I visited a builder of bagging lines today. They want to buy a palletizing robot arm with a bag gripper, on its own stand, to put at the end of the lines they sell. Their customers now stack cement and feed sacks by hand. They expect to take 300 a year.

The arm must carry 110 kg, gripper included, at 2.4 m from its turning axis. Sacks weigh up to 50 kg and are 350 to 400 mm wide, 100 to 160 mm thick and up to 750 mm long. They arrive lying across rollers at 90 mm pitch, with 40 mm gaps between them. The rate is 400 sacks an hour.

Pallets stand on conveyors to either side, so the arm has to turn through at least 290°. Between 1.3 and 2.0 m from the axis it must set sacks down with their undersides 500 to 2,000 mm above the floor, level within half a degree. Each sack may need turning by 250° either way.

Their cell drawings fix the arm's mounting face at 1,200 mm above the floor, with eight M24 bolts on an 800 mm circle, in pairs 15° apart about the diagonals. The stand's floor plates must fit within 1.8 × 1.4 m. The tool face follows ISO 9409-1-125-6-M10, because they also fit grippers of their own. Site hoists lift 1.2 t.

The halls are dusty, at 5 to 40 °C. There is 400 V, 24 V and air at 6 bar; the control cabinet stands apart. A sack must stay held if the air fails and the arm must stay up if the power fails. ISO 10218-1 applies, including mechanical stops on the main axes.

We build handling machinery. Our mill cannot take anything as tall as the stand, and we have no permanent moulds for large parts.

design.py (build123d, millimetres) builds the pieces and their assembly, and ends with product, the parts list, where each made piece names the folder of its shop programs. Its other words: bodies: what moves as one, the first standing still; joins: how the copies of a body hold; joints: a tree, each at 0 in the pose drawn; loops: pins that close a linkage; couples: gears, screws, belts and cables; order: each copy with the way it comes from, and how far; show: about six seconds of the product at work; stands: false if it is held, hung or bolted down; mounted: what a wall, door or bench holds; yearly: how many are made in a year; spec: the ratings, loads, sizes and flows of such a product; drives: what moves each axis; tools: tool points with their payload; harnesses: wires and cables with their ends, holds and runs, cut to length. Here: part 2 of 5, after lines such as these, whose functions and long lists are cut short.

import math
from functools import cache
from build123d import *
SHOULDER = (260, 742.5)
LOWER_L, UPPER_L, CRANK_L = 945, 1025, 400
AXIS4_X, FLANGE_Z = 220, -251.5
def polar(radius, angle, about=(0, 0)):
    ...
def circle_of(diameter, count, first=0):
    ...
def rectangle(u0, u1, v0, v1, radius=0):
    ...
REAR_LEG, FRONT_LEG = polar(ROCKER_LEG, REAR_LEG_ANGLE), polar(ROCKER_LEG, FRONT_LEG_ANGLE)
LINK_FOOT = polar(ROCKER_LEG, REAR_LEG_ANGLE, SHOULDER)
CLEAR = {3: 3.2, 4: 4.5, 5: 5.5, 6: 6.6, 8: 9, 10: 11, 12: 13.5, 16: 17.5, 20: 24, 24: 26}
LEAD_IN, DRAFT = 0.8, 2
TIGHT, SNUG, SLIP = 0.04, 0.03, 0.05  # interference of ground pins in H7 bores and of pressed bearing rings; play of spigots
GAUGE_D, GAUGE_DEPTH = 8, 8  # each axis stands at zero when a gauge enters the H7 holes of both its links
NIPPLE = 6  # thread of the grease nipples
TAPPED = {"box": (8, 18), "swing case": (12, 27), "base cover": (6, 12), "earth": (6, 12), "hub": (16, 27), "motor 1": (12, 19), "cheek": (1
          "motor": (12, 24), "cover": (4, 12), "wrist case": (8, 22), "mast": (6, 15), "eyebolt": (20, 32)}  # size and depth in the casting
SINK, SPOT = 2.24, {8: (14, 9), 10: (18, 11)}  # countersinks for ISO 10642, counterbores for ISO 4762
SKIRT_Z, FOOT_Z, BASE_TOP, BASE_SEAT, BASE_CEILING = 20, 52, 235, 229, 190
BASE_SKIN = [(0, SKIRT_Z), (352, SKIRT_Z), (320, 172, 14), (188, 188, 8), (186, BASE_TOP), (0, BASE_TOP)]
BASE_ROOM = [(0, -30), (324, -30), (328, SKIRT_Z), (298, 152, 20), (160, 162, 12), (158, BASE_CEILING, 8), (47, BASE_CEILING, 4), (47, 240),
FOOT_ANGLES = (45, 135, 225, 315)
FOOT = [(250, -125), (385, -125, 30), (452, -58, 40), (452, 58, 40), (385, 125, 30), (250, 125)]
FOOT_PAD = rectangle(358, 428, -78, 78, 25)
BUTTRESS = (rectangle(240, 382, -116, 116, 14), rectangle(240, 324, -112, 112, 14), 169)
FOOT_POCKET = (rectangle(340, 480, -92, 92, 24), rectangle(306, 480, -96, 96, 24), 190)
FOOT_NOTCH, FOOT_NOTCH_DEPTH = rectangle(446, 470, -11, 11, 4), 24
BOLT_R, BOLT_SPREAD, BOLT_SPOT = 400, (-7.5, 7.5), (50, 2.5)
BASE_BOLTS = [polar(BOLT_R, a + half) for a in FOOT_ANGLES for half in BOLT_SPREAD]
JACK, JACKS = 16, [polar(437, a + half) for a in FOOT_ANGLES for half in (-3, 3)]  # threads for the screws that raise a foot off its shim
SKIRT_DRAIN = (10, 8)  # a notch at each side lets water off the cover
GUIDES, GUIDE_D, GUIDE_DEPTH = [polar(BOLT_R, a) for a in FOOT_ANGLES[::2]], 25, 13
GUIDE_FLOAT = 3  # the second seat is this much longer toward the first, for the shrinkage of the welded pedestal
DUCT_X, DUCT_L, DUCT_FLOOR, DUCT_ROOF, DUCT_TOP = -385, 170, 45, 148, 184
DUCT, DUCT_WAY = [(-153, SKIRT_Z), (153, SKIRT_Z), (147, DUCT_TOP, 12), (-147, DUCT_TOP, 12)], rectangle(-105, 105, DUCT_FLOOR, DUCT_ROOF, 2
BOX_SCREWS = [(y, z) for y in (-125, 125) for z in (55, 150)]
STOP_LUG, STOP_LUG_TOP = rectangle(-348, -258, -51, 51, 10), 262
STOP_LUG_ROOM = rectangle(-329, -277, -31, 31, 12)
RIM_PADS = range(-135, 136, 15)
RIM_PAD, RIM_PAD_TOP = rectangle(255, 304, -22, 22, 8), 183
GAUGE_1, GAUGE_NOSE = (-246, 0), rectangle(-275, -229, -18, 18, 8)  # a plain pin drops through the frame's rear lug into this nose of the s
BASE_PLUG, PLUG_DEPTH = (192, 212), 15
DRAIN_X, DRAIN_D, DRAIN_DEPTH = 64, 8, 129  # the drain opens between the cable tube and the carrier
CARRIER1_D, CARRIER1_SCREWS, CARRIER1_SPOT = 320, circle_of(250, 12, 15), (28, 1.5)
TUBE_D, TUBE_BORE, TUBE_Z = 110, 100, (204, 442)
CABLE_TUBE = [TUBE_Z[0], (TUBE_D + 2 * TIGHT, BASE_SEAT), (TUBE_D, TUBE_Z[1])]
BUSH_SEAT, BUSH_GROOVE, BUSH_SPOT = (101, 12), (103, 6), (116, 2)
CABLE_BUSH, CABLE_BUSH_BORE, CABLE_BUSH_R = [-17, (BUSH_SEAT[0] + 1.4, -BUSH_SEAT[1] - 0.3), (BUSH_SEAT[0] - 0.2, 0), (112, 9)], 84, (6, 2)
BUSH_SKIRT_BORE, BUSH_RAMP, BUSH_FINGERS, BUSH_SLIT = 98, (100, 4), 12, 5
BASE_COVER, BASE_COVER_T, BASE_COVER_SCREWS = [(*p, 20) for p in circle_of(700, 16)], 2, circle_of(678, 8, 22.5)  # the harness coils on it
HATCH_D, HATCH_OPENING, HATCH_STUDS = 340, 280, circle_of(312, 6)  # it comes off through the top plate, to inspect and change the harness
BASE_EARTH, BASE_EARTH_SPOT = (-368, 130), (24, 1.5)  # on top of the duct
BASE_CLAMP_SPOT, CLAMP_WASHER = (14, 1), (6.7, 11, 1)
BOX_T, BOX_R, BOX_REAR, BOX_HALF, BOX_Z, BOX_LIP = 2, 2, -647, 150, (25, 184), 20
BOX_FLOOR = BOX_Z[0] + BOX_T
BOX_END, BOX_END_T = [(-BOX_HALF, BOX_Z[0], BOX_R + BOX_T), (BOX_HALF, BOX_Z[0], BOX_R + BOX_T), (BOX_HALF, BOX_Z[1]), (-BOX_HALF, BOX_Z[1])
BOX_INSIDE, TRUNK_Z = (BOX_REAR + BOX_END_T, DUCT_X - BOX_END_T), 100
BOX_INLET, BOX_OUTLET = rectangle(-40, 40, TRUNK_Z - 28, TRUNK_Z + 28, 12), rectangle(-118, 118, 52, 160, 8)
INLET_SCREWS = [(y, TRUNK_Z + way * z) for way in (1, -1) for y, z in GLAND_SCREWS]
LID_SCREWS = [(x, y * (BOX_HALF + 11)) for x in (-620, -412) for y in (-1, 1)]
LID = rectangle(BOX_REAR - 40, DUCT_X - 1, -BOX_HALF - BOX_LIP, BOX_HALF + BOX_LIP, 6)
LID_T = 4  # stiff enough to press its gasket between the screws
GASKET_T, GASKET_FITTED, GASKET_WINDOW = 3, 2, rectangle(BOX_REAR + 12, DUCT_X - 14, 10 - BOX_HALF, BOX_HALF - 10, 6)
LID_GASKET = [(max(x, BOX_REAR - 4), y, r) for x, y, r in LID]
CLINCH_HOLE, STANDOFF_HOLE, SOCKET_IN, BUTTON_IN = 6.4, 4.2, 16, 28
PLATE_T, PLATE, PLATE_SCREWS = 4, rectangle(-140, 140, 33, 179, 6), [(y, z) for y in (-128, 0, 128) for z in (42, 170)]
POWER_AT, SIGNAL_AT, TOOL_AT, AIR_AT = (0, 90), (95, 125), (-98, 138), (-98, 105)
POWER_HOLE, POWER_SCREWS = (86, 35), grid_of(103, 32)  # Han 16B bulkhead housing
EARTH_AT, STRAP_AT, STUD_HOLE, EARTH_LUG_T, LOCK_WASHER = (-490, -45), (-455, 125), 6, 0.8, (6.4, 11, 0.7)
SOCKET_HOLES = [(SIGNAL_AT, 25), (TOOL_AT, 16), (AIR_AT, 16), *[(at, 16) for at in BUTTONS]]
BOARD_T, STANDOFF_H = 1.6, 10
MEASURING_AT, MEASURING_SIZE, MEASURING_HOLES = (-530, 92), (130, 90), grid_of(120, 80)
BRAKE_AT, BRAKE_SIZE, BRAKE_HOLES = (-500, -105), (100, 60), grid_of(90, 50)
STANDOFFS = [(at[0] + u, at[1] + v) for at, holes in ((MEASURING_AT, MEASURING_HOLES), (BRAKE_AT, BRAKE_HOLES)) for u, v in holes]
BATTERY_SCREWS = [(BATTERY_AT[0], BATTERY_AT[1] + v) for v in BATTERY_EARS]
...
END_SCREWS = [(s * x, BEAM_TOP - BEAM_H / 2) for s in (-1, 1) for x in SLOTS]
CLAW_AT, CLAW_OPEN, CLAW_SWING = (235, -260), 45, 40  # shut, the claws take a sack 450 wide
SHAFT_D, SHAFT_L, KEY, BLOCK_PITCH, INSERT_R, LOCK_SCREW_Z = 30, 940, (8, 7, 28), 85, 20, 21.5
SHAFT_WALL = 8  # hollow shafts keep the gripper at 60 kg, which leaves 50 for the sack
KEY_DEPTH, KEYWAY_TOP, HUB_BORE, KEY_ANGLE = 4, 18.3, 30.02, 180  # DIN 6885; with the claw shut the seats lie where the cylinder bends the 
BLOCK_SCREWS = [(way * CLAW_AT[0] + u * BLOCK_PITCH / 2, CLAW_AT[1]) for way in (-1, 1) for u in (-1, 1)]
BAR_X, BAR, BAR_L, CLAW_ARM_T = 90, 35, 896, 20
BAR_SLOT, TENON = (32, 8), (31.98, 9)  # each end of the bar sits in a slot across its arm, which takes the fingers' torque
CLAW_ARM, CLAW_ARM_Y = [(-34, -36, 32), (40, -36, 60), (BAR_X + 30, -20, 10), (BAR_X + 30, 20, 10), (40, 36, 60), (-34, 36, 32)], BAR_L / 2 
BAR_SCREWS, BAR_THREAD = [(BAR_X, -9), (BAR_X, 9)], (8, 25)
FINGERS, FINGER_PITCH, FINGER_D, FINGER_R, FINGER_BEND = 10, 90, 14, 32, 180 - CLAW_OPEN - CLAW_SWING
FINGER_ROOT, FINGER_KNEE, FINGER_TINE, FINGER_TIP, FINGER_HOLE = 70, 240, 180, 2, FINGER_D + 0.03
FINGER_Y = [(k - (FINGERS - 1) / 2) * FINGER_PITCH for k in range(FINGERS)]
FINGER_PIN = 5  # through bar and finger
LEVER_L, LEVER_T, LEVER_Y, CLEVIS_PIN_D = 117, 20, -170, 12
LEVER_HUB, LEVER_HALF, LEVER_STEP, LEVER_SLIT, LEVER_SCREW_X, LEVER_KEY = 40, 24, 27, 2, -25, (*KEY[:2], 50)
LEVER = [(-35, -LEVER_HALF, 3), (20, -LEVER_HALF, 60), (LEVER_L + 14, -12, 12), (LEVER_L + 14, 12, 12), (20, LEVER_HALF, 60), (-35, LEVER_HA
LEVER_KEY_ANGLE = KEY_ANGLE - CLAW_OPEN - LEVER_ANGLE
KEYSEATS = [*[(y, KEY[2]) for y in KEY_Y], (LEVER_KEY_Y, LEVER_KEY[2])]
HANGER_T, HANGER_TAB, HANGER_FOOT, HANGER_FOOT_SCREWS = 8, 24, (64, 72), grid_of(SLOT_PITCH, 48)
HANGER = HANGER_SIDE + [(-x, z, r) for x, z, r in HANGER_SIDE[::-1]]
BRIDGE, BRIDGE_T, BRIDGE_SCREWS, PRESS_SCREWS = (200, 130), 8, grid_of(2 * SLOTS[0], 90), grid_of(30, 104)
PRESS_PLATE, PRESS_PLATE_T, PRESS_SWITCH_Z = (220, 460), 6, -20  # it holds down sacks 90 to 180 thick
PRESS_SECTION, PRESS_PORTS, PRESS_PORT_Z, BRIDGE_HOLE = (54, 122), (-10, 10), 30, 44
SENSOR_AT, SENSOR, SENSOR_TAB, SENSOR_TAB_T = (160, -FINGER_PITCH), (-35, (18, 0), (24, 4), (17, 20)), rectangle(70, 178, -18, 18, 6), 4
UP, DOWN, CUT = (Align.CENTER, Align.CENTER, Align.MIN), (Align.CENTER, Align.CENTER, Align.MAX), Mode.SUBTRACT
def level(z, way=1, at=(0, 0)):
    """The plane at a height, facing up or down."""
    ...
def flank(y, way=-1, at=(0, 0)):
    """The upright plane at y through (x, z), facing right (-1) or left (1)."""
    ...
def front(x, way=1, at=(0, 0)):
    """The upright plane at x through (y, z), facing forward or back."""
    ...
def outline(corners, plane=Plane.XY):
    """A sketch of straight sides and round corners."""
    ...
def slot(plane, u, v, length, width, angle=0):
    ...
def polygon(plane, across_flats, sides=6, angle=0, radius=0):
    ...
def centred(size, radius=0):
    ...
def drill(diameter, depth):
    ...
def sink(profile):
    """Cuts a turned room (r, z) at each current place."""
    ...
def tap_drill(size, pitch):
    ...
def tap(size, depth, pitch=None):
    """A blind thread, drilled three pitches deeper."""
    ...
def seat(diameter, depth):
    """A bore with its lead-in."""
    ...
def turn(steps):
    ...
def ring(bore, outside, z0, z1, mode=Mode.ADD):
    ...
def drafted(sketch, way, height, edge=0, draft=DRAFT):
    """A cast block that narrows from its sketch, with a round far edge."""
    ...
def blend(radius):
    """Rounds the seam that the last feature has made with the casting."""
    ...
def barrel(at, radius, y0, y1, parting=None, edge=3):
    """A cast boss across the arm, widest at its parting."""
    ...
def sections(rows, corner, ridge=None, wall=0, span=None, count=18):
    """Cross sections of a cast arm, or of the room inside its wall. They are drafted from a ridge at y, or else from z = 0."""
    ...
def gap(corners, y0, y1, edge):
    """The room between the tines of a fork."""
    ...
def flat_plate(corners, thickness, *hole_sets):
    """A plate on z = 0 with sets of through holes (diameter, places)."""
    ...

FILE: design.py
# ---- Base and connector box
@cache
def base_body():
    with BuildPart() as buttress:
        loft([outline(BUTTRESS[0], level(FOOT_Z - 10)), outline(BUTTRESS[1], level(BUTTRESS[2]))])
        fillet(buttress.faces().sort_by(Axis.Z)[-1].edges(), 6)
    with BuildPart() as pocket:
        loft([outline(FOOT_POCKET[0], level(FOOT_Z)), outline(FOOT_POCKET[1], level(FOOT_POCKET[2]))])
        fillet(pocket.faces().sort_by(Axis.Z)[0].edges(), 8)
    with BuildPart() as body:
        revolve(outline(BASE_SKIN, Plane.XZ), Axis.Z)
        for angle in FOOT_ANGLES:
            with Locations(Rot(0, 0, angle)):
                add(drafted(outline(FOOT, level(SKIRT_Z)), (0, 0, 1), FOOT_Z - SKIRT_Z, 6))
                add(drafted(outline(FOOT_PAD, level(SKIRT_Z + 1)), (0, 0, -1), SKIRT_Z + 1))
                blend(6)
                add(buttress.part)
                blend(6)
                add(pocket.part, mode=CUT)
                add(drafted(outline(FOOT_NOTCH, level(FOOT_Z)), (0, 0, -1), FOOT_NOTCH_DEPTH, 2), mode=CUT)
        extrude(outline(DUCT, front(DUCT_X)), DUCT_L)
        add(drafted(outline(STOP_LUG, level(DUCT_TOP - 5)), (0, 0, 1), STOP_LUG_TOP - DUCT_TOP + 5, 5))
        blend(8)
        add(drafted(outline(GAUGE_NOSE, level(DUCT_TOP - 5)), (0, 0, 1), STOP_LUG_TOP - DUCT_TOP + 5, 2))
        with Locations(*[Rot(0, 0, a) for a in RIM_PADS]):
            add(drafted(outline(RIM_PAD, level(RIM_PAD_TOP - 18)), (0, 0, 1), 18, 2))
        with Locations(front(BASE_PLUG[0], 1, (0, BASE_PLUG[1]))):
            Cylinder(16, 20, align=DOWN)
        blend(4)
    return body.part


@cache
def base_core():
    with BuildPart() as core:
        revolve(outline(BASE_ROOM, Plane.XZ), Axis.Z)
        extrude(outline(DUCT_WAY, front(DUCT_X - 20)), 160)
        add(drafted(outline(STOP_LUG_ROOM, level(DUCT_TOP - 50)), (0, 0, 1), STOP_LUG_TOP - DUCT_TOP + 28, 8))
    return core.part


def make_base():
    with BuildPart() as base:
        add(base_body())
        add(base_core(), mode=CUT)
        with Locations(level(BASE_TOP)):
            seat(CARRIER1_D, BASE_TOP - BASE_SEAT)
        with Locations(level(BASE_SEAT)):
            seat(TUBE_D, BASE_SEAT - TUBE_Z[0])
            with Locations(*CARRIER1_SCREWS):
                drill(CLEAR[16], BASE_SEAT - BASE_CEILING)
            with Locations((DRAIN_X, 0)):
                drill(DRAIN_D, BASE_SEAT - BASE_PLUG[1])
        with Locations(front(BASE_PLUG[0], 1, (0, BASE_PLUG[1]))):
            tap(PLUG_THREAD[0], PLUG_DEPTH, PLUG_THREAD[1])
            core = tap_drill(*PLUG_THREAD) / 2
            sink([(core, 0), (core, -DRAIN_DEPTH), (0.2, -DRAIN_DEPTH - 0.6 * core)])
        with Locations(level(BASE_CEILING, -1)), Locations(*CARRIER1_SCREWS):
            drill(*CARRIER1_SPOT)
        with Locations(level(BASE_CEILING, -1)):
            drill(*BUSH_SPOT)
        with Locations(level(BASE_CEILING + BUSH_SPOT[1], -1)):
            seat(*BUSH_SEAT)
        with Locations(level(FOOT_Z)), Locations(*BASE_BOLTS):
            drill(CLEAR[24], FOOT_Z)
            drill(*BOLT_SPOT)
        with Locations(level(FOOT_Z)), Locations(*JACKS):
            drill(JACK, FOOT_Z - SKIRT_Z / 2)
        extrude(outline(centred((SKIRT_DRAIN[0], 2 * BOLT_R)), level(SKIRT_Z)), SKIRT_DRAIN[1], mode=CUT)
        with Locations(*[level(0, -1, at) for at in GUIDES]):
            seat(GUIDE_D, GUIDE_DEPTH)
        extrude(slot(level(0), *GUIDES[1], GUIDE_D + GUIDE_FLOAT, GUIDE_D, FOOT_ANGLES[0]), GUIDE_DEPTH, mode=CUT)
        with Locations(level(STOP_LUG_TOP, 1, GAUGE_1)):
            drill(GAUGE_D, GAUGE_DEPTH)
        with Locations(*[level(SKIRT_Z, -1, at) for at in BASE_COVER_SCREWS]):
            tap(*TAPPED["base cover"])
        with Locations(level(DUCT_TOP, 1, BASE_EARTH)):
            drill(*BASE_EARTH_SPOT)
            tap(*TAPPED["earth"])
        with Locations(*[front(DUCT_X, -1, at) for at in BOX_SCREWS]):
            tap(*TAPPED["box"])
        with Locations(*[(BASE_CLAMP_X, y, DUCT_TOP) for y in clamp_screws(TRUNK_CLAMP)]):
            drill(CLEAR[6], DUCT_TOP - DUCT_ROOF)
            drill(*BASE_CLAMP_SPOT)
    return base.part


def clamp_screws(clamp):
    return -clamp[5] / 2, clamp[5] / 2


def make_cable_tube():
    with BuildPart() as tube:
        turn(CABLE_TUBE)
        with Locations(level(TUBE_Z[1])):
            drill(TUBE_BORE, TUBE_Z[1] - TUBE_Z[0])
            seat(*BUSH_SEAT)
        with Locations(level(TUBE_Z[1] - BUSH_SEAT[1]), level(TUBE_Z[0], -1)):
            drill(*BUSH_GROOVE)
    return tube.part


def make_cable_bush():
    tip, (barb, catch), (skirt, _), (rim, top) = CABLE_BUSH
    outside = [(BUSH_RAMP[0], tip), (barb, tip + BUSH_RAMP[1]), (barb, catch), (skirt, catch), (skirt, 0), (rim, 0), (rim, top - LEAD_IN), (rim - 2 * LEAD_IN, top)]
    inside = [(CABLE_BUSH_BORE, top, CABLE_BUSH_R[0]), (CABLE_BUSH_BORE, 0, CABLE_BUSH_R[1]), (BUSH_SKIRT_BORE, 0), (BUSH_SKIRT_BORE, tip)]
    with BuildPart() as bush:
        revolve(outline([(d / 2, *rest) for d, *rest in outside + inside], Plane.XZ), Axis.Z)
        with PolarLocations(skirt / 2, BUSH_FINGERS):
            Box(2 * BUSH_SLIT, BUSH_SLIT, -tip, align=DOWN, mode=CUT)
    return bush.part


def make_base_cover():
    return flat_plate(BASE_COVER, BASE_COVER_T, (CLEAR[6], BASE_COVER_SCREWS), (HATCH_OPENING, [(0, 0)]), (STUD_HOLE, HATCH_STUDS))


def make_base_hatch():
    return flat_plate([(*p, 20) for p in circle_of(HATCH_D, 12)], BASE_COVER_T, (CLEAR[6], HATCH_STUDS))


def make_connector_box():
    t, r, (z0, z1), half = BOX_T, BOX_R, BOX_Z, BOX_HALF
    bend = r + t
    side = [(half, z0, bend), (half, z1 - t, r), (half + BOX_LIP, z1 - t, 0), (half + BOX_LIP, z1, 0), (half - t, z1, bend), (half - t, z0 + t, r)]
    with BuildPart() as box:
        extrude(outline(side + [(-y, z, radius) for y, z, radius in side[::-1]], front(BOX_INSIDE[0])), BOX_INSIDE[1] - BOX_INSIDE[0])
        with Locations(*[level(z1, 1, at) for at in LID_SCREWS], *[level(BOX_FLOOR, 1, at) for at in BATTERY_SCREWS]):
            drill(CLINCH_HOLE, t)
        with Locations(level(BOX_FLOOR)), Locations(*STANDOFFS):
            drill(STANDOFF_HOLE, t)
        with Locations(level(BOX_FLOOR)), Locations(EARTH_AT, STRAP_AT):
            drill(STUD_HOLE, t)
    return box.part


def make_box_front():
    with BuildPart() as wall:
        add(flat_plate(BOX_END, BOX_END_T, (CLEAR[8], BOX_SCREWS), (5, INLET_SCREWS)))
        extrude(outline(BOX_INLET), BOX_END_T, mode=CUT)
    return wall.part


def make_box_rear():
    with BuildPart() as wall:
        add(flat_plate(BOX_END, BOX_END_T, (5, PLATE_SCREWS)))
        extrude(outline(BOX_OUTLET), BOX_END_T, mode=CUT)
    return wall.part


def make_box_lid():
    return flat_plate(LID, LID_T, (CLEAR[5], LID_SCREWS))


def make_lid_gasket():
    with BuildPart() as gasket:
        add(flat_plate(LID_GASKET, GASKET_T, (CLEAR[5], LID_SCREWS)))
        extrude(outline(GASKET_WINDOW), GASKET_T, mode=CUT)
    return gasket.part


def make_plate_gasket():
    with BuildPart() as gasket:
        add(flat_plate(PLATE, GASKET_T, (CLEAR[5], PLATE_SCREWS)))
        extrude(outline(BOX_OUTLET), GASKET_T, mode=CUT)
    return gasket.part


def make_connector_plate():
    with BuildPart() as plate:
        add(flat_plate(PLATE, PLATE_T, (CLEAR[5], PLATE_SCREWS), *[(d + 0.3, [at]) for at, d in SOCKET_HOLES]))
        with Locations(POWER_AT):
            Box(*POWER_HOLE, PLATE_T, align=UP, mode=CUT)
            with Locations(*POWER_SCREWS):
                Hole(4 / 2)
    return plate.part


def make_measuring_board():
    return flat_plate(centred(MEASURING_SIZE), BOARD_T, (CLEAR[3], MEASURING_HOLES))


def make_brake_board():
    return flat_plate(centred(BRAKE_SIZE), BOARD_T, (CLEAR[3], BRAKE_HOLES))


# ---- Turning frame
@cache
def frame_body():
    with BuildPart() as cheeks:
        add(drafted(outline(RIGHT_CHEEK, flank(0)), (0, -1, 0), CHEEK_OUT, 8, 1.2))
        add(drafted(outline(LEFT_CHEEK, flank(0)), (0, 1, 0), CHEEK_OUT, 8, 1.2))
        barrel(LINK_FOOT, EYE_R, -CHEEK_IN - 2 * HOST_HALF, 0, 0)
        blend(3)
        extrude(outline(CHEEK_GAP, front(0)), 500, both=True, mode=CUT)
        for way in (-1, 1):
            extrude(outline(STOP_BLOCK, flank(way * STOP_BLOCK_Y)), CHEEK_IN - STOP_BLOCK_Y + STOP_BLOCK_ROOT, dir=(0, way, 0))
            extrude(outline(STOP_BLOCK_POCKET, flank(way * STOP_BLOCK_Y)), CHEEK_IN - STOP_BLOCK_Y, dir=(0, way, 0), mode=CUT)
            with Locations(flank(way * CHEEK_SEAT, way, SHOULDER)):
                Cone(CHEEK_PAD_R + 2, CHEEK_PAD_R, 10, align=DOWN)
            add(drafted(outline(CHEEK_RIB, flank(way * CHEEK_IN)), (0, way, 0), CHEEK_RIB_W, 3, 1.2))
            add(drafted(outline(LIFT_BOSS, flank(way * CHEEK_IN)), (0, way, 0), LIFT_BOSS_W, 0, 1.2))
            add(drafted(outline(DECK_LIP, flank(0)), (0, way, 0), DECK_LIP_HALF, 2, 1.2))
    with BuildPart() as lobe:
        extrude(outline(LOBE, level(LOBE_Z[0])), LOBE_Z[1] - LOBE_Z[0])
        split(bisect_by=level(LOBE_Z[0]).rotated((1.2, 0, 0)))
        fillet([e for k in (0, -1) for e in lobe.faces().sort_by(Axis.Z)[k].edges()], 5)
    with BuildPart() as body:
        revolve(outline(FRAME_RING, Plane.XZ), Axis.Z)
        add(lobe.part)
        add(cheeks.part)
        extrude(outline(centred((MOTOR1_PAD,) * 2, 30), level(MOTOR1_Z, 1, MOTOR1_AT)), -12)
        for way in (-1, 1):
            add(drafted(outline(NOSE, flank(0)), (0, way, 0), NOSE_HALF, 8))
            add(drafted(outline(NOSE_RECESS, flank(way * NOSE_HALF)), (0, -way, 0), NOSE_RECESS_DEPTH, 6), mode=CUT)
            add(drafted(outline(GAUGE_LUG, flank(0)), (0, way, 0), GAUGE_LUG_HALF, 2))
        with Locations(level(STOP_Z, -1, (STOP_X, 0))):
            Cylinder(STOP_BOSS / 2, RIGHT_CHEEK[0][1] - STOP_Z + 10, align=DOWN)
        with Locations(level(DRUM_TOP, 1, FILLER_AT)):
            Cylinder(FILLER_BOSS / 2, 10, align=DOWN)
    return body.part


@cache
def frame_core():
    with BuildPart() as core:
        revolve(outline(GEAR_ROOM, Plane.XZ), Axis.Z)
        with Locations(level(PINION_ROOM[1], 1, MOTOR1_AT)):
            Cylinder(PINION_ROOM[0] / 2, 110, align=UP)
        for way in (-1, 1):
            add(drafted(slot(flank(way * (CHEEK_IN - 8)), *CHEEK_WINDOW), (0, way, 0), 90))
            with Locations(flank(way * (CHEEK_IN - 1), way, SHOULDER)):
                Cylinder(CASE_D / 2 + 2, CHEEK_SEAT - CHEEK_IN - CASE_SEAT_DEPTH + 1, align=UP)
    return core.part


def make_frame():
    with BuildPart() as frame:
        add(frame_body())
        add(frame_core(), mode=CUT)
        with Locations((SHOULDER[0], 0, LIFT_Z)):
            Box(80, 2 * CHEEK_OUT, 40, align=UP, mode=CUT)
        with Locations(level(LIFT_Z)), Locations(*EYEBOLTS):
            tap(*TAPPED["eyebolt"])
        with Locations(level(RING_Z, -1)):
            seat(CASE1_D, RING_SEAT - RING_Z)
            with Locations(*CASE1_SCREWS):
                tap(*TAPPED["swing case"])
        with Locations(level(STOP_Z, -1, (STOP_X, 0))):
            seat(STOP_D, DECK_Z - STOP_Z)
        with Locations(flank(-STOP_BOSS / 2, -1, STOP_SCREW_AT)):
            drill(STOP_SCREW[0], STOP_BOSS / 2)
        with Locations(level(RING_Z, -1, GAUGE_1)):
            drill(GAUGE_D, GAUGE_LUG_H)
        with Locations(*[flank(way * CHEEK_OUT, way, polar(GAUGE_R, angle, SHOULDER)) for way, angle in ((1, GAUGE_2), (-1, GAUGE_3))]):
            drill(GAUGE_D, CHEEK_OUT - CHEEK_IN)
        with Locations(level(DRUM_TOP, 1, FILLER_AT)):
            drill(PLUG_THREAD[0], DRUM_TOP - GEAR_ROOM[5][1])
        with Locations(level(DRUM_TOP)):
            seat(*TUBE_SEAL[1:])
        with Locations(level(MOTOR1_Z, 1, MOTOR1_AT)):
            seat(MAIN_MOTOR["spigot"], SPIGOT_DEPTH)
            with Locations(*MAIN_MOTOR["screws"]):
                tap(*TAPPED["motor 1"])
        with Locations(flank(-CHEEK_SEAT, -1, SHOULDER), flank(CHEEK_SEAT, 1, SHOULDER)):
            seat(CASE_D, CASE_SEAT_DEPTH)
            with Locations(*CASE_SCREWS):
                tap(*TAPPED["cheek"])
        with Locations(flank(-CHEEK_IN - 2 * HOST_HALF, -1, LINK_FOOT)):
            seat(LINK_BEARING[0], 2 * HOST_HALF)
        with Locations(*[level(STOP_BLOCK_Z, 1, at) for at in FRAME_BUFFERS], *[front(STOP_BLOCK_X, -1, at) for at in REAR_BUFFERS]):
            tap(*TAPPED["buffer"])
        with Locations(level(DECK_Z)), Locations(*CLAMP_PLATE_SCREWS):
            tap(*TAPPED["clamp plate"])
    return frame.part


def make_clamp_plate():
    with BuildPart() as plate:
        add(flat_plate(CLAMP_PLATE, CLAMP_PLATE_T, (CLEAR[6], CLAMP_PLATE_SCREWS)))
        with Locations(*[level(0, -1, (FRAME_CLAMP_X, y)) for y in clamp_screws(TRUNK_CLAMP)]):
            CounterSinkHole(CLEAR[6] / 2, SINK * 6 / 2, counter_sink_angle=90)
    return plate.part


def make_stop_pin():
    with BuildPart() as pin:
        turn(STOP_PIN)
        with Locations(level(STOP_PIN[-1][1])):
            tap(*STOP_PULLER)
    return pin.part


def buffer_pad(size, cells=()):
    with BuildPart() as buffer:
        add(drafted(outline(centred(size[:2], 8), level(BUFFER_BACK_T)), (0, 0, 1), size[2], 4, 3))
        Hole(BUFFER_HOLE / 2)
        for at in cells:
            with Locations(at):
                Hole(BUFFER_CELL / 2)
    return buffer.part


def buffer_plate(size, *hole_sets):
    return flat_plate(centred([side + 2 * BUFFER_RIM for side in size[:2]], 8), BUFFER_BACK_T, *hole_sets)


def make_buffer():
    return buffer_pad(BUFFER, BUFFER_CELLS)


def make_buffer_back():
    return buffer_plate(BUFFER, (CLEAR[8], [(0, 0)]))


def make_arm_buffer():
    return buffer_pad(ARM_BUFFER)


def make_arm_buffer_back():
    return buffer_plate(ARM_BUFFER, (CLEAR[8], [(0, 0)]))


def make_tail_buffer():
    return buffer_pad(TAIL_BUFFER, TAIL_CELLS)


def make_tail_buffer_back():
    return flat_plate(TAIL_BACK, BUFFER_BACK_T, (CLEAR[8], TAIL_BACK_SCREWS))

@cache
def motor_flange_body():
    with BuildPart() as body:
        revolve(outline(ADAPTER_SKIN, Plane.XZ), Axis.Z)
        add(drafted(outline(centred((2 * ADAPTER_HALF,) * 2, 20), level(ADAPTER_DISC)), (0, 0, 1), ADAPTER_H - ADAPTER_DISC))
        fillet(body.faces().filter_by(Plane.XY).sort_by(Axis.Z)[-2].inner_wires()[0].edges(), 5)
    return body.part


def motor_flange_core():
    with BuildPart() as core:
        revolve(outline(ADAPTER_ROOM, Plane.XZ), Axis.Z)
    return core.part


def make_motor_flange():
    with BuildPart() as flange:
        add(motor_flange_body())
        add(motor_flange_core(), mode=CUT)
        with Locations(level(0, -1)):
            seat(PILOT_D, PILOT_DEPTH)
            with Locations(*CASE_SCREWS):
                drill(CLEAR[12], ADAPTER_RIM)
        with Locations(level(ADAPTER_RIM + ADAPTER_SPOT[1])), Locations(*CASE_SCREWS):
            drill(*ADAPTER_SPOT)
        with Locations(level(ADAPTER_H)):
            seat(MAIN_MOTOR["spigot"], SPIGOT_DEPTH)
            with Locations(*MAIN_MOTOR["screws"]):
                tap(*TAPPED["motor"])
        with Locations(level(ADAPTER_DISC)), Locations(*ADAPTER_PLUGS):
            tap(PLUG_THREAD[0], ADAPTER_PLUG_DEPTH, PLUG_THREAD[1])
        with Locations(front(ADAPTER_HALF, 1, LEVEL_AT)):
            CounterSinkHole(PLUG_THREAD[0] / 2, PLUG_THREAD[0] / 2 + LEVEL_SINK, LEVEL_SINK + PLUG_DEPTH, 90)
            drill(tap_drill(*PLUG_THREAD), LEVEL_DEPTH)
    return flange.part


# ---- Lower arm
@cache
def lower_arm_body():
    with BuildPart() as body:
        loft(sections(LOWER_ROWS, LOWER_CORNER, LOWER_RIDGE))
        barrel((0, 0), HUB_R + 2, LOWER_RIGHT, HUB_FACE, LOWER_RIDGE)
        barrel((LOWER_L, 0), FORK_R + 2, -FORK_OUT, FORK_OUT, LOWER_RIDGE)
        blend(8)
        x, y, z = LOWER_BUFFER
        extrude(outline(rectangle(x - 32, x + 32, y - 25, LOWER_RIDGE, 6), level(z)), -14)
        extrude(outline(TAIL_BACK, Plane(TAIL_BUFFER_AT)), -14)
        for at, y in zip(LOWER_CLAMPS, LOWER_CLAMP_Y[1:]):
            add(drafted(slot(flank(y - 10), *at, *CLAMP_PAD, 90), (0, 1, 0), 10, 0, 10))
        with Locations(Rot(0, 90 - STOP_2, 0)):
            add(drafted(outline(LOWER_STOP, flank(LOWER_RIDGE)), (0, 1, 0), LUG_Y - LOWER_RIDGE, 2, 1.2))
        with Locations(Rot(0, 90 - REAR_STOP_2, 0)):
            for corners, y in ((LOWER_TAIL_WEB, TAIL_WEB_Y), (LOWER_TAIL, LUG_Y)):
                add(drafted(outline(corners, flank(HUB_SLOT[1] - 5)), (0, 1, 0), y - HUB_SLOT[1] + 5, 2, 1.2))
    return body.part


def fork_mouth():
    """A web across the fork's root keeps the box square when the elbow twists it; the harness passes through the web."""
    with BuildPart() as mouth:
        extrude(outline(FORK_MOUTH, front(FORK_MOUTH_X)), MOUTH_L)
        extrude(outline(FORK_MOUTH, front(FORK_WEB_X)), LOWER_WALL, mode=CUT)
        extrude(outline(FORK_WEB_WAY, front(FORK_WEB_X)), LOWER_WALL)
        fillet(mouth.faces().filter_by(Axis.X).sort_by(Axis.X)[1:-1].edges(), FORK_WEB_BLEND)
    return mouth.part


@cache
def lower_arm_core():
    with BuildPart() as core:
        loft(sections(LOWER_ROWS, LOWER_CORNER + 4, LOWER_RIDGE, LOWER_WALL, LOWER_HOLLOW, 12))
        for at in LOWER_CLAMPS:
            extrude(slot(flank(LOWER_CLAMP_Y[0]), *at, *CLAMP_PAD, 90), -25, mode=CUT)
        add(gap(rectangle(-210, HUB_SLOT[2], -170, 190, 30), *HUB_SLOT[:2], 18))
        add(gap(FORK_GAP, -FORK_IN, FORK_IN, 18))
        extrude(outline(HUB_MOUTH, front(HUB_MOUTH_X)), MOUTH_L)
        add(fork_mouth())
        for way in (-1, 1):
            add(drafted(outline(LOWER_WINDOW, flank(way * 80)), (0, way, 0), 85))
    return core.part


def make_lower_arm():
    with BuildPart() as arm:
        add(lower_arm_body())
        add(lower_arm_core(), mode=CUT)
        with Locations(flank(HUB_FACE, 1)):
            seat(CARRIER_D, HUB_FACE - HUB_SEAT)
        with Locations(flank(HUB_SEAT, 1)), Locations(*CARRIER_SCREWS):
            tap(*TAPPED["hub"])
        with Locations(flank(LOWER_RIGHT)):
            seat(CRANK_BEARING[1], CRANK_SEAT)
            drill(CRANK_THROAT, HUB_SLOT[0] - LOWER_RIGHT)
        with Locations(flank(-FORK_OUT, -1, (LOWER_L, 0)), flank(FORK_OUT, 1, (LOWER_L, 0))):
            seat(JOURNAL_D, FORK_OUT - FORK_IN)
        with Locations(flank(LUG_Y, 1, polar(GAUGE_R, GAUGE_2 - 90))):
            seat(GAUGE_D, GAUGE_DEPTH)
        with Locations(LOWER_BUFFER, *[Vector(TAIL_BUFFER_AT) + at for at in TAIL_BACK_SCREWS]):
            drill(*LOWER_BUFFER_THREAD)
        with Locations(*[flank(LOWER_ROWS[2][2], 1, at) for at in LOWER_DRESS]):
            Hole(DRESS_THREAD / 2, LOWER_WALL + 2)
        for at, y in zip(LOWER_CLAMPS, LOWER_CLAMP_Y[1:]):
            with Locations(flank(y, 1, at)), Locations(*[(0, v) for v in clamp_screws(ARM_CLAMP)]):
                drill(CLEAR[6], y - LOWER_CLAMP_Y[0])
    return arm.part


# ---- Crank and drive rod
@cache
def crank_body():
    (cos, sin), (rear_cos, rear_sin), middle = polar(1, STOP_3), polar(1, REAR_STOP_3), (CRANK_IN - HUB_FACE) / 2
    with BuildPart() as body:
        loft(sections(CRANK_ROWS, CRANK_CORNER, count=14))
        barrel((0, 0), HUB_R, -HUB_FACE, CRANK_IN)
        loft([outline(rectangle(rear, (BUFFER_DROP + z * cos) / sin, middle - half, middle + half, 4), level(z)) for z, rear, half in CRANK_STOP])
        loft([outline(rectangle(rear, (BUFFER_AHEAD - z * rear_sin) / rear_cos, middle - half, middle + half, 4), level(z)) for z, rear, half in CRANK_TAIL])
        barrel((-CRANK_L, 0), CLEVIS_R, -CLEVIS_OUT, CLEVIS_OUT)
    return body.part


def crank_core():
    return gap(CRANK_GAP, -CLEVIS_IN, CLEVIS_IN, 6)


def clevis_bores():
    with Locations(*[flank(way * CLEVIS_OUT, way, (-CRANK_L, 0)) for way in (-1, 1)]):
        seat(PIN_D, CLEVIS_OUT - CLEVIS_IN)


def make_crank():
    with BuildPart() as crank:
        add(crank_body())
        add(crank_core(), mode=CUT)
        split(bisect_by=level(GATE_FLAT), keep=Keep.BOTTOM)
        with Locations(flank(-HUB_FACE)):
            seat(CARRIER_D, HUB_FACE - HUB_SEAT)
        with Locations(flank(-HUB_SEAT)), Locations(*CARRIER_SCREWS):
            tap(*TAPPED["hub"])
        with Locations(flank(CRANK_IN, 1)):
            seat(CRANK_BEARING[0], STUB_SEAT)
        with Locations(flank(-HUB_FACE, -1, polar(GAUGE_R, GAUGE_3))):
            drill(GAUGE_D, HUB_FACE + CRANK_IN)
        clevis_bores()
    return crank.part


def make_crank_stub():
    with BuildPart() as stub:
        turn(CRANK_STUB)
    return stub.part


@cache
def drive_rod_body():
    with BuildPart() as body:
        for way in (-1, 1):
            add(drafted(outline(ROD_SHANK, flank(0)), (0, way, 0), ROD_SHANK_HALF, 10, 3))
        for x in (0, LOWER_L):
            barrel((x, 0), ROD_EYE_R, -ROD_HALF, ROD_HALF)
    return body.part


def make_drive_rod():
    with BuildPart() as rod:
        add(drive_rod_body())
        with Locations(flank(-ROD_HALF), flank(-ROD_HALF, -1, (LOWER_L, 0))):
            seat(ROD_BEARING[1] - SNUG, ROD_SEAT)
        with Locations(flank(ROD_HALF, 1), flank(ROD_HALF, 1, (LOWER_L, 0))):
            seat(PIVOT_SEAL[1], ROD_HALF)
        with Locations(*[flank(-ROD_BEARING[2] / 2, 1, (x, 0)) for x in (0, LOWER_L)]):
            drill(CIRCLIP[1], CIRCLIP_GROOVE)
        with Locations(*[(x, 0, ROD_EYE_R) for x in (0, LOWER_L)]):
            drill(NIPPLE, ROD_EYE_R)
    return rod.part


def make_rod_pin():
    with BuildPart() as pin:
        turn(ROD_PIN)
        with Locations(level(ROD_PIN[0], -1)):
            tap(*PULLER)
    return pin.part


def sleeve(steps, bore):
    with BuildPart() as bush:
        turn(steps)
        with Locations(level(steps[-1][1]), level(steps[0], -1)):
            seat(bore, steps[-1][1] - steps[0])
    return bush.part


def make_rod_sleeve():
    return sleeve(ROD_SLEEVE, SLEEVE_BORE)


# ---- Upper arm and elbow
@cache
def upper_arm_body():
    with BuildPart() as body:
        loft(sections(UPPER_ROWS, UPPER_CORNER, 0, count=24))
        add([drafted(outline(ELBOW_WEB, flank(0)), (0, way, 0), ELBOW_WEB_HALF, 4) for way in (-1, 1)])
        barrel((0, 0), ELBOW_R + 2, -ELBOW_HALF, ELBOW_HALF)
        barrel((-CRANK_L, 0), CLEVIS_R, -CLEVIS_OUT, CLEVIS_OUT)
        barrel((UPPER_L, 0), TIP_R, -TIP_HALF, TIP_HALF)
        for at in UPPER_CLAMPS:
            add(drafted(slot(flank(UPPER_CLAMP_Y[1] - 8), *at, *CLAMP_PAD, 90), (0, 1, 0), 8, 0, 10))
    return body.part


@cache
def upper_arm_core():
    with BuildPart() as core:
        loft(sections(UPPER_ROWS, UPPER_CORNER, 0, UPPER_WALL, UPPER_HOLLOW, 20))
        extrude(outline(ELBOW_WAY, level(50)), -150)
        extrude(outline(WRIST_WAY, level(10)), -95)
        extrude(slot(level(40), TOP_WINDOW[0], 0, *TOP_WINDOW[1:]), 85)
        with Locations(flank(0)):
            Cylinder(ELBOW_TUBE_R, 2 * ELBOW_HALF, mode=CUT)
        with Locations(flank(-ELBOW_BOSS_IN), flank(ELBOW_BOSS_IN, 1)):
            Cylinder(ELBOW_R - 4, 30, align=UP, mode=CUT)
        for at in UPPER_CLAMPS:
            extrude(slot(flank(UPPER_CLAMP_Y[0]), *at, *CLAMP_PAD, 90), -10, mode=CUT)
        add([drafted(slot(flank(way * 40), *window), (0, way, 0), 55) for way in (-1, 1) for window in UPPER_WINDOWS])
        add(gap(TAIL_GAP, -CLEVIS_IN, CLEVIS_IN, 6))
    return core.part


def make_upper_arm():
    with BuildPart() as arm:
        add(upper_arm_body())
        add(upper_arm_core(), mode=CUT)
        with Locations(flank(-ELBOW_HALF), flank(ELBOW_HALF, 1)):
            seat(ELBOW_SEAL[1], ELBOW_SEAL_DEPTH)
            drill(*ELBOW_THROAT)
            drill(TIE_HOLE, ELBOW_HALF)
        with Locations(*[flank(way * (ELBOW_HALF - ELBOW_SEAL_DEPTH), way) for way in (-1, 1)]):
            seat(ELBOW_BEARING[1] - SNUG, ELBOW_HALF - ELBOW_SEAL_DEPTH - ELBOW_SEAT)
        with Locations(*[flank(way * TIP_HALF, way, (UPPER_L, 0)) for way in (-1, 1)]):
            seat(WRIST_BEARING[1] - SNUG, TIP_HALF - WRIST_SEAT)
            drill(WRIST_THROAT, TIP_HALF)
        clevis_bores()
        with Locations(front(UPPER_L + TIP_R)):
            drill(NIPPLE, TIP_R)
        with Locations(level(-ELBOW_TUBE_R, -1)):
            drill(NIPPLE, ELBOW_TUBE_R)
        with Locations(*[flank(UPPER_CLAMP_Y[1], 1, at) for at in UPPER_CLAMPS]), Locations(*[(0, v) for v in clamp_screws(ARM_CLAMP)]):
            drill(CLEAR[6], UPPER_CLAMP_Y[1] - UPPER_CLAMP_Y[0])
        with Locations(*[flank(way * TIP_HALF, way, at) for way, holes in UPPER_DRESS.items() for at in holes]):
            Hole(DRESS_THREAD / 2, UPPER_WALL + 2)
    return arm.part


def journal(steps, floor):
    with BuildPart() as piece:
        turn(steps)
        Hole(CLEAR[16] / 2)
        with Locations(level(steps[-1][1])):
            seat(JOURNAL_BORE, steps[-1][1] - floor)
    return piece.part


def make_elbow_journal():
    with BuildPart() as piece:
        add(journal(ELBOW_JOURNAL, JOURNAL_FLOOR))
        with Locations(level(ELBOW_JOURNAL[-1][1])), Locations(*ELBOW_CAP_SCREWS):
            tap(*TAPPED["cover"])
    return piece.part


def make_rocker_journal():
    return journal(ROCKER_JOURNAL, ROCKER_JOURNAL_FLOOR)


def make_tie_rod():
    with BuildPart() as rod:
        turn(TIE_ROD)
    return rod.part


def cup(steps, bore):
    """A turned cap, hollow from its start up to bore's z."""
    with BuildPart() as cap:
        turn(steps)
        with Locations(level(steps[0], -1)):
            seat(bore[0], bore[1] - steps[0])
    return cap.part


def make_elbow_cap():
    with BuildPart() as cap:
        add(cup(ELBOW_CAP, ELBOW_CAP_BORE))
        with Locations(level(ELBOW_CAP[-1][1])), Locations(*ELBOW_CAP_SCREWS):
            CounterSinkHole(CLEAR[4] / 2, SINK * 4 / 2, counter_sink_angle=90)
    return cap.part


def make_journal_plug():
    with BuildPart() as plug:
        turn(JOURNAL_PLUG)
        with Locations(level(JOURNAL_PLUG[-1][1])), Locations(*SIGN_SCREWS):
            tap(*SIGN_THREAD)
    return plug.part


def make_sign_plate():
    return flat_plate(SIGN, SIGN_T, (CLEAR[5], SIGN_SCREWS))


# ---- Levelling linkage
@cache
def rocker_body():
    with BuildPart() as body:
        for way in (-1, 1):
            add(drafted(outline(ROCKER, flank(0)), (0, way, 0), ROCKER_WEB_HALF, 8, 3))
        for way in (-1, 1):
            add(drafted(outline(ROCKER_WINDOW, flank(way * ROCKER_WEB_HALF)), (0, -way, 0), ROCKER_WEB_HALF, 0, 6), mode=CUT)
        for at, radius in (((0, 0), ROCKER_HUB_R + 2), (REAR_LEG, HOST_R), (FRONT_LEG, HOST_R)):
            barrel(at, radius, -HOST_HALF, HOST_HALF)
    return body.part


def make_rocker():
    with BuildPart() as rocker:
        add(rocker_body())
        for way, depth in zip((-1, 1), ROCKER_SEATS):
            with Locations(flank(way * HOST_HALF, way)):
                seat(ROCKER_BEARING[1] - TIGHT, depth)
        with Locations(level(-ROCKER_HUB_R - 2, -1)):
            drill(NIPPLE, ROCKER_HUB_R)
        with Locations(flank(-HOST_HALF)):
            drill(ROCKER_THROAT, 2 * HOST_HALF)
            with Locations(*ROCKER_RING_SCREWS):
                tap(*TAPPED["cover"])
        with Locations(flank(-HOST_HALF, -1, REAR_LEG), flank(HOST_HALF, 1, FRONT_LEG)):
            seat(LINK_BEARING[0], 2 * HOST_HALF)
    return rocker.part


def make_rocker_spacer():
    return sleeve(ROCKER_SPACER, ROCKER_BEARING[0] + 2 * SLIP)


def make_rocker_ring():
    with BuildPart() as piece:
        add(cup(ROCKER_RING, ROCKER_NUT_ROOM))
        with Locations(level(ROCKER_RING[-1][1])):
            seat(PIVOT_SEAL[1], ROCKER_RING[-1][1])
        with Locations(level(ROCKER_RING[2][1])), Locations(*ROCKER_RING_SCREWS):
            CounterSinkHole(CLEAR[4] / 2, SINK * 4 / 2, counter_sink_angle=90)
    return piece.part


def link_body(shank, recess, length):
    with BuildPart() as body:
        for way in (-1, 1):
            add(drafted(outline(shank, flank(0)), (0, way, 0), LINK_HALF, 5, 3))
            add(drafted(outline(recess, flank(way * LINK_HALF)), (0, -way, 0), LINK_RECESS, 0, 30), mode=CUT)
        for x in (0, length):
            barrel((x, 0), EYE_R, -EYE_HALF, EYE_HALF)
    return body.part


def link(shank, recess, length, ways):
    with BuildPart() as rod:
        add(link_body(shank, recess, length))
        with Locations(*[flank(way * EYE_HALF, way, (x, 0)) for x, way in zip((0, length), ways)]):
            seat(LINK_BEARING[1], EYE_SEAT)
            drill(EYE_THROAT, 2 * EYE_HALF)
            with Locations(*LINK_COVER_SCREWS):
                tap(*TAPPED["cover"])
    return rod.part


def make_lower_link():
    return link(LOWER_LINK, LOWER_LINK_RECESS, LOWER_L, LOWER_LINK_COVERS)


def make_upper_link():
    return link(UPPER_LINK, UPPER_LINK_RECESS, UPPER_L, UPPER_LINK_COVERS)


def make_link_pin():
    with BuildPart() as pin:
        turn(LINK_PIN)
    return pin.part


def make_link_cover():
    with BuildPart() as cover:
        add(cup(LINK_COVER, LINK_COVER_BORE))
        with Locations(level(LINK_COVER[-1][1])):
            drill(*LINK_COVER_DIMPLE)
        with Locations(level(LINK_COVER[-1][1])), Locations(*LINK_COVER_SCREWS):
            CounterSinkHole(CLEAR[4] / 2, SINK * 4 / 2, counter_sink_angle=90)
    return cover.part


# ---- Wrist
@cache
def wrist_body():
    with BuildPart() as body:
        for way, ear in ((-1, RIGHT_EAR), (1, LEFT_EAR)):
            add(drafted(outline(ear, flank(way * (EAR_IN + 8))), (0, way, 0), EAR_OUT - EAR_IN - 8, 10))
            add(drafted(outline(ear, flank(way * (EAR_IN + 8))), (0, -way, 0), 8, 5))
            barrel((0, 0), EAR_R + 2, *sorted((way * EAR_BOSS_IN, way * EAR_FACE)), 0)
            blend(6)
        barrel(FRONT_LEG, HOST_R + 4, -POST_FACE, -POST_BACK, 0)
        blend(6)
        revolve(outline(BOWL, flank(0, -1, (AXIS4_X, 0))), Axis((AXIS4_X, 0, 0), (0, 0, 1)))
        blend(8)
        extrude(outline(SHELF, flank(0)), EAR_IN + 6, both=True)
        blend(4)
        extrude(outline(STAY_LUG, level(BOWL_Z)), STAY_LUG_H)
        blend(5)
    return body.part


def make_wrist_housing():
    with BuildPart() as wrist:
        add(wrist_body())
        with Locations(level(BOWL_Z, -1, (AXIS4_X, 0))):
            seat(CASE4_D, CASE4_SEAT)
            with Locations(*CASE4_SCREWS, (STAY_R, 0)):
                tap(*TAPPED["wrist case"])
        extrude(outline(MOTOR4_WELL, level(BOWL_Z + CASE4_SEAT, 1, (AXIS4_X, 0))), 40, mode=CUT)
        with Locations(flank(-EAR_FACE)):
            seat(PIN_D, 2 * EAR_FACE)
        with Locations(flank(EAR_FACE, 1)):
            seat(*NUT_ROOM)
        with Locations(flank(-EAR_BOSS_IN, 1)):
            drill(THRUST_SPOT, THRUST_FACE - EAR_BOSS_IN)
        with Locations(flank(-POST_FACE, -1, FRONT_LEG)):
            seat(LINK_BEARING[0], POST_SEAT)
        with Locations(flank(-POST_BACK, 1, FRONT_LEG)):
            drill(*POST_NUT_ROOM)
        with Locations(flank(-EAR_OUT, -1, GAUGE_4)):
            seat(GAUGE_D, GAUGE_DEPTH)
        with Locations(flank(-EAR_OUT)), Locations(*MAST_SCREWS):
            tap(*TAPPED["mast"])
        with Locations(*[(WRIST_CLAMP_X, y, SHELF_Z) for y in clamp_screws(ARM_CLAMP)]):
            drill(CLEAR[6], SHELF_T)
    return wrist.part


def make_post_pin():
    with BuildPart() as pin:
        turn(POST_PIN)
    return pin.part


def make_wrist_shaft():
    with BuildPart() as shaft:
        turn(WRIST_SHAFT)
    return shaft.part


def make_wrist_sleeve():
    return sleeve(WRIST_SLEEVE, WRIST_SLEEVE_BORE)


def make_thrust_ring():
    return sleeve(THRUST_RING, SLEEVE_BORE)


def make_wrist_spacer():
    return sleeve(WRIST_SPACER, WRIST_BEARING[0] + 2 * SLIP)


def make_wrist_cap():
    return cup(WRIST_CAP, WRIST_CAP_BORE)


def make_tool_flange():
    top = TOOL_FLANGE[-1][1]
    with BuildPart() as flange:
        turn(TOOL_FLANGE)
        Hole(TOOL_FLANGE_HOLE / 2)
        with Locations(level(top)):
            seat(CARRIER4_D, top + FLANGE_Z - CARRIER4_Z)
        with Locations(level(0, -1)):
            seat(*TOOL_RECESS)
            with Locations(*TOOL_SCREWS):
                tap(*TOOL_THREAD)
        with Locations(*[level(0, -1, at) for at in CARRIER4_SCREWS]):
            CounterBoreHole(CLEAR[8] / 2, SPOT[8][0] / 2, SPOT[8][1])
        with Locations(level(0, -1, TOOL_DOWEL)):
            seat(*DOWEL_SEAT)
        extrude(slot(level(CARRIER4_Z - FLANGE_Z), *CARRIER4_DOWEL, *DOWEL_SLOT, CARRIER4_DOWEL_ANGLE), -DOWEL_SLOT_DEPTH, mode=CUT)
        with Locations(flank(-TOOL_FLANGE[1][0] / 2, -1, (0, FLANGE_GAUGE_Z))):
            drill(GAUGE_D, GAUGE_DEPTH)
    return flange.part


def make_hose_mast():
    return flat_plate(MAST, MAST_T, (CLEAR[6], MAST_SCREWS + [(MAST_CLAMP[0] + u, MAST_CLAMP[1]) for u in clamp_screws(HOSE_CLAMP)]))


def make_outrigger():
    t, r, x, z = OUTRIGGER_T, OUTRIGGER_R, OUTRIGGER_END, UNION_LUG_Z
    with BuildPart() as arm:
        extrude(outline(OUTRIGGER, level(z - t)), t)
        upstand = [(x - 2 * r, z), (x - 2 * r, z - t), (x + t, z - t, r + t), (x + t, OUTRIGGER_TOP), (x, OUTRIGGER_TOP), (x, z, r)]
        extrude(outline(upstand, flank(0)), OUTRIGGER_HALF, both=True)
        with Locations(level(z)), Locations(*OUTRIGGER_SCREWS):
            drill(CLEAR[8], t)
        with Locations(level(z, 1, STAY_AT)):
            drill(STAY_HOLE, t)
        with Locations(*[front(x + t, 1, (y, OUTRIGGER_CLAMP_Z)) for y in clamp_screws(HOSE_CLAMP)]):
            drill(CLEAR[6], t)
    return arm.part


def make_union_stay():
    with BuildPart() as stay:
        turn(STAY)
        Hole(CLEAR[8] / 2)
    return stay.part

# ---- Gripper
def make_mounting_plate():
    with BuildPart() as plate:
        add(flat_plate(centred(MOUNT, MOUNT_R), MOUNT_T, (CLEAR[8], MOUNT_SCREWS)))
        for window in MOUNT_WINDOWS:
            extrude(outline(window), MOUNT_T, mode=CUT)
        with Locations(level(MOUNT_T)):
            seat(MOUNT_PILOT, MOUNT_T)
            with Locations(*MOUNT_SCREWS):
                drill(SPOT[8][0], MOUNT_SINK)
        with Locations(level(0, -1)), Locations(*TOOL_SCREWS):
            CounterBoreHole(CLEAR[10] / 2, SPOT[10][0] / 2, SPOT[10][1])
    return plate.part


def beam_section():
    """The outline of the 80 x 40 profile with its six T-slots."""
    notch = [(-w, depth) for w, depth in T_SLOT] + T_SLOT[::-1]
    half = [(x + w, depth - BEAM_H / 2) for x in (-SLOT_PITCH / 2, SLOT_PITCH / 2) for w, depth in notch] + [(BEAM_W / 2 - 2, -BEAM_H / 2), (BEAM_W / 2, 2 - BEAM_H / 2)]
    half += [(BEAM_W / 2 - depth, w) for w, depth in notch] + [(BEAM_W / 2, BEAM_H / 2 - 2), (BEAM_W / 2 - 2, BEAM_H / 2)]
    return half + [(-u, -v) for u, v in half]


def make_beam():
    with BuildPart() as beam:
        extrude(outline(beam_section()), BEAM_L / 2, both=True)
        for void in BEAM_VOIDS:
            extrude(outline(void), BEAM_L / 2, both=True, mode=CUT)
        with Locations(level(BEAM_L / 2), level(-BEAM_L / 2, -1)), GridLocations(SLOT_PITCH, 0, 2, 1):
            drill(BEAM_CORE, BEAM_L / 2)
            drill(8, BEAM_THREAD)
    return beam.part


def make_end_plate():
    with BuildPart() as plate:
        add(flat_plate(END_PLATE, END_T, (CLEAR[8], END_SCREWS), (10, BLOCK_SCREWS), (SHAFT_D + 5, [(way * CLAW_AT[0], CLAW_AT[1]) for way in (-1, 1)])))
        extrude(outline(END_WINDOW), END_T, mode=CUT)
    return plate.part


def make_claw_shaft():
    with BuildPart() as shaft:
        with Locations(flank(0)):
            Cylinder(SHAFT_D / 2, SHAFT_L)
            Hole(SHAFT_D / 2 - SHAFT_WALL)
        for y, length in KEYSEATS:
            extrude(slot(level(SHAFT_D / 2), 0, y, length, KEY[0], 90), -KEY_DEPTH, mode=CUT)
    return shaft.part


def keyed_hub(thickness, angle):
    """The bore and keyway of a hub on the claw shaft."""
    with Locations(level(thickness)):
        seat(HUB_BORE, thickness)
    with Locations(Rot(0, 0, angle)):
        Box(KEYWAY_TOP, KEY[0], thickness, align=(Align.MIN, Align.CENTER, Align.MIN), mode=CUT)


def make_claw_arm():
    with BuildPart() as arm:
        add(flat_plate(CLAW_ARM, CLAW_ARM_T, (CLEAR[8], BAR_SCREWS)))
        keyed_hub(CLAW_ARM_T, KEY_ANGLE)
        with Locations(front(CLAW_ARM[0][0], -1, (0, CLAW_ARM_T / 2))):
            drill(6, -CLAW_ARM[0][0])
        with Locations((BAR_X, 0, CLAW_ARM_T)):
            Box(BAR_SLOT[0], 2 * BAR, BAR_SLOT[1], align=DOWN, mode=CUT)
    return arm.part


def make_claw_lever():
    with BuildPart() as lever:
        add(flat_plate(LEVER, LEVER_HUB, (CLEVIS_PIN_D, [(LEVER_L, 0)])))
        extrude(outline(rectangle(LEVER_STEP, 2 * LEVER_L, -LEVER_HALF, LEVER_HALF), level(LEVER_T)), LEVER_HUB, mode=CUT)
        keyed_hub(LEVER_HUB, LEVER_KEY_ANGLE)
        extrude(outline(rectangle(LEVER[0][0], 0, -LEVER_SLIT / 2, LEVER_SLIT / 2)), LEVER_HUB, mode=CUT)
        with Locations(flank(-LEVER_HALF, -1, (LEVER_SCREW_X, LEVER_HUB / 2))):
            drill(*SPOT[8])
            drill(CLEAR[8], LEVER_HALF)
            drill(8, 2 * LEVER_HALF)
    return lever.part


def make_finger_bar():
    with BuildPart() as bar:
        with Locations((BAR_X, 0, 0)):
            Box(BAR, BAR_L - 2 * TENON[1], BAR)
            Box(TENON[0], BAR_L, BAR)
        with Locations(*[front(BAR_X + BAR / 2, 1, (y, 0)) for y in FINGER_Y]):
            drill(FINGER_HOLE, BAR)
        with Locations(*[(BAR_X, y, BAR / 2) for y in FINGER_Y]):
            drill(FINGER_PIN, BAR)
        with Locations(*[flank(way * BAR_L / 2, way, at) for way in (-1, 1) for at in BAR_SCREWS]):
            tap(*BAR_THREAD)
    return bar.part


def make_finger():
    tip = polar(FINGER_TINE, -FINGER_BEND, (FINGER_KNEE, 0))
    with BuildPart() as finger:
        with BuildLine(Plane.XZ):
            FilletPolyline((FINGER_ROOT, 0), (FINGER_KNEE, 0), tip, radius=FINGER_R)
        with BuildSketch(front(FINGER_ROOT)):
            Circle(FINGER_D / 2)
        sweep()
        chamfer([e for f in finger.faces().filter_by(GeomType.PLANE) for e in f.edges()], FINGER_TIP)
        with Locations((BAR_X, 0, FINGER_D / 2)):
            drill(FINGER_PIN, FINGER_D)
    return finger.part


def make_cylinder_hanger():
    return flat_plate(HANGER, HANGER_T, (CLEVIS_PIN_D, [(0, 0)]))


def make_hanger_foot():
    with BuildPart() as foot:
        add(flat_plate(centred(HANGER_FOOT, 8), HANGER_T, (CLEAR[8], HANGER_FOOT_SCREWS)))
        Box(HANGER_TAB + 0.3, HANGER_T + 0.3, HANGER_T, align=UP, mode=CUT)
    return foot.part


def make_bridge():
    return flat_plate(centred(BRIDGE, 10), BRIDGE_T, (CLEAR[8], BRIDGE_SCREWS + PRESS_SCREWS), (BRIDGE_HOLE, [(0, 0)]))


def make_pressure_plate():
    with BuildPart() as plate:
        extrude(outline(centred(PRESS_PLATE, 30)), PRESS_PLATE_T)
        with Locations(level(PRESS_PLATE_T)), Locations(*PRESS_SCREWS):
            CounterSinkHole(CLEAR[8] / 2, SINK * 8 / 2, counter_sink_angle=90)
    return plate.part


def make_sensor_tab():
    return flat_plate(SENSOR_TAB, SENSOR_TAB_T, (18.3, [(SENSOR_AT[0], 0)]), (CLEAR[8], [(x, 0) for x in SLOTS]))


# ---- Bought: fasteners, bearings and seals
@cache
def cap_screw(d, length):
    head = {3: 5.5, 4: 7, 5: 8.5, 6: 10, 8: 13, 10: 16, 12: 18, 16: 24}[d]
    with BuildPart() as screw:
        revolve(outline([(0, -length), (d / 2 - 0.4, -length), (d / 2, 0.4 - length), (d / 2, 0), (head / 2, 0), (head / 2, 0.9 * d), (head / 2 - 0.1 * d, d), (0, d)], Plane.XZ), Axis.Z)
        extrude(polygon(level(d), {3: 2.5, 4: 3, 5: 4, 6: 5, 8: 6, 10: 8, 12: 10, 16: 14}[d]), -0.55 * d, mode=CUT)
    return screw.part


@cache
def sunk_screw(d, length):
    with BuildPart() as screw:
        revolve(outline([(0, -length), (d / 2, -length), (d / 2, (1 - SINK) * d / 2), (SINK * d / 2, 0), (0, 0)], Plane.XZ), Axis.Z)
        extrude(polygon(level(0), {4: 2.5, 6: 4, 8: 5}[d]), -0.45 * d, mode=CUT)
    return screw.part


@cache
def set_screw(d, length):
    with BuildPart() as screw:
        turn([-length, (d, 0)])
        extrude(polygon(level(0), d / 2), -d / 2, mode=CUT)
    return screw.part


@cache
def base_bolt():
    with BuildPart() as bolt:
        turn([-80, (24, 0)])
        extrude(polygon(level(0), 36), 15)
    return bolt.part


@cache
def nut(d, across_flats, height, collar=0):
    with BuildPart() as piece:
        extrude(polygon(level(0), across_flats), height)
        Cylinder(0.47 * across_flats, height + collar, align=UP)
        Hole(d / 2)
    return piece.part


@cache
def locknut(name):
    d, _, outside, height = LOCKNUTS[name]
    with BuildPart() as piece:
        ring(d, outside, 0, height)
        with PolarLocations(outside / 2, 4):
            Box(4, 6, height, align=UP, mode=CUT)
    return piece.part


@cache
def washer(bore, outside, height):
    with BuildPart() as piece:
        ring(bore, outside, 0, height)
    return piece.part


@cache
def clinch_nut():
    with BuildPart() as piece:
        ring(5, 8.7, 0, 2)
        ring(5, CLINCH_HOLE, -0.9, 0)
    return piece.part
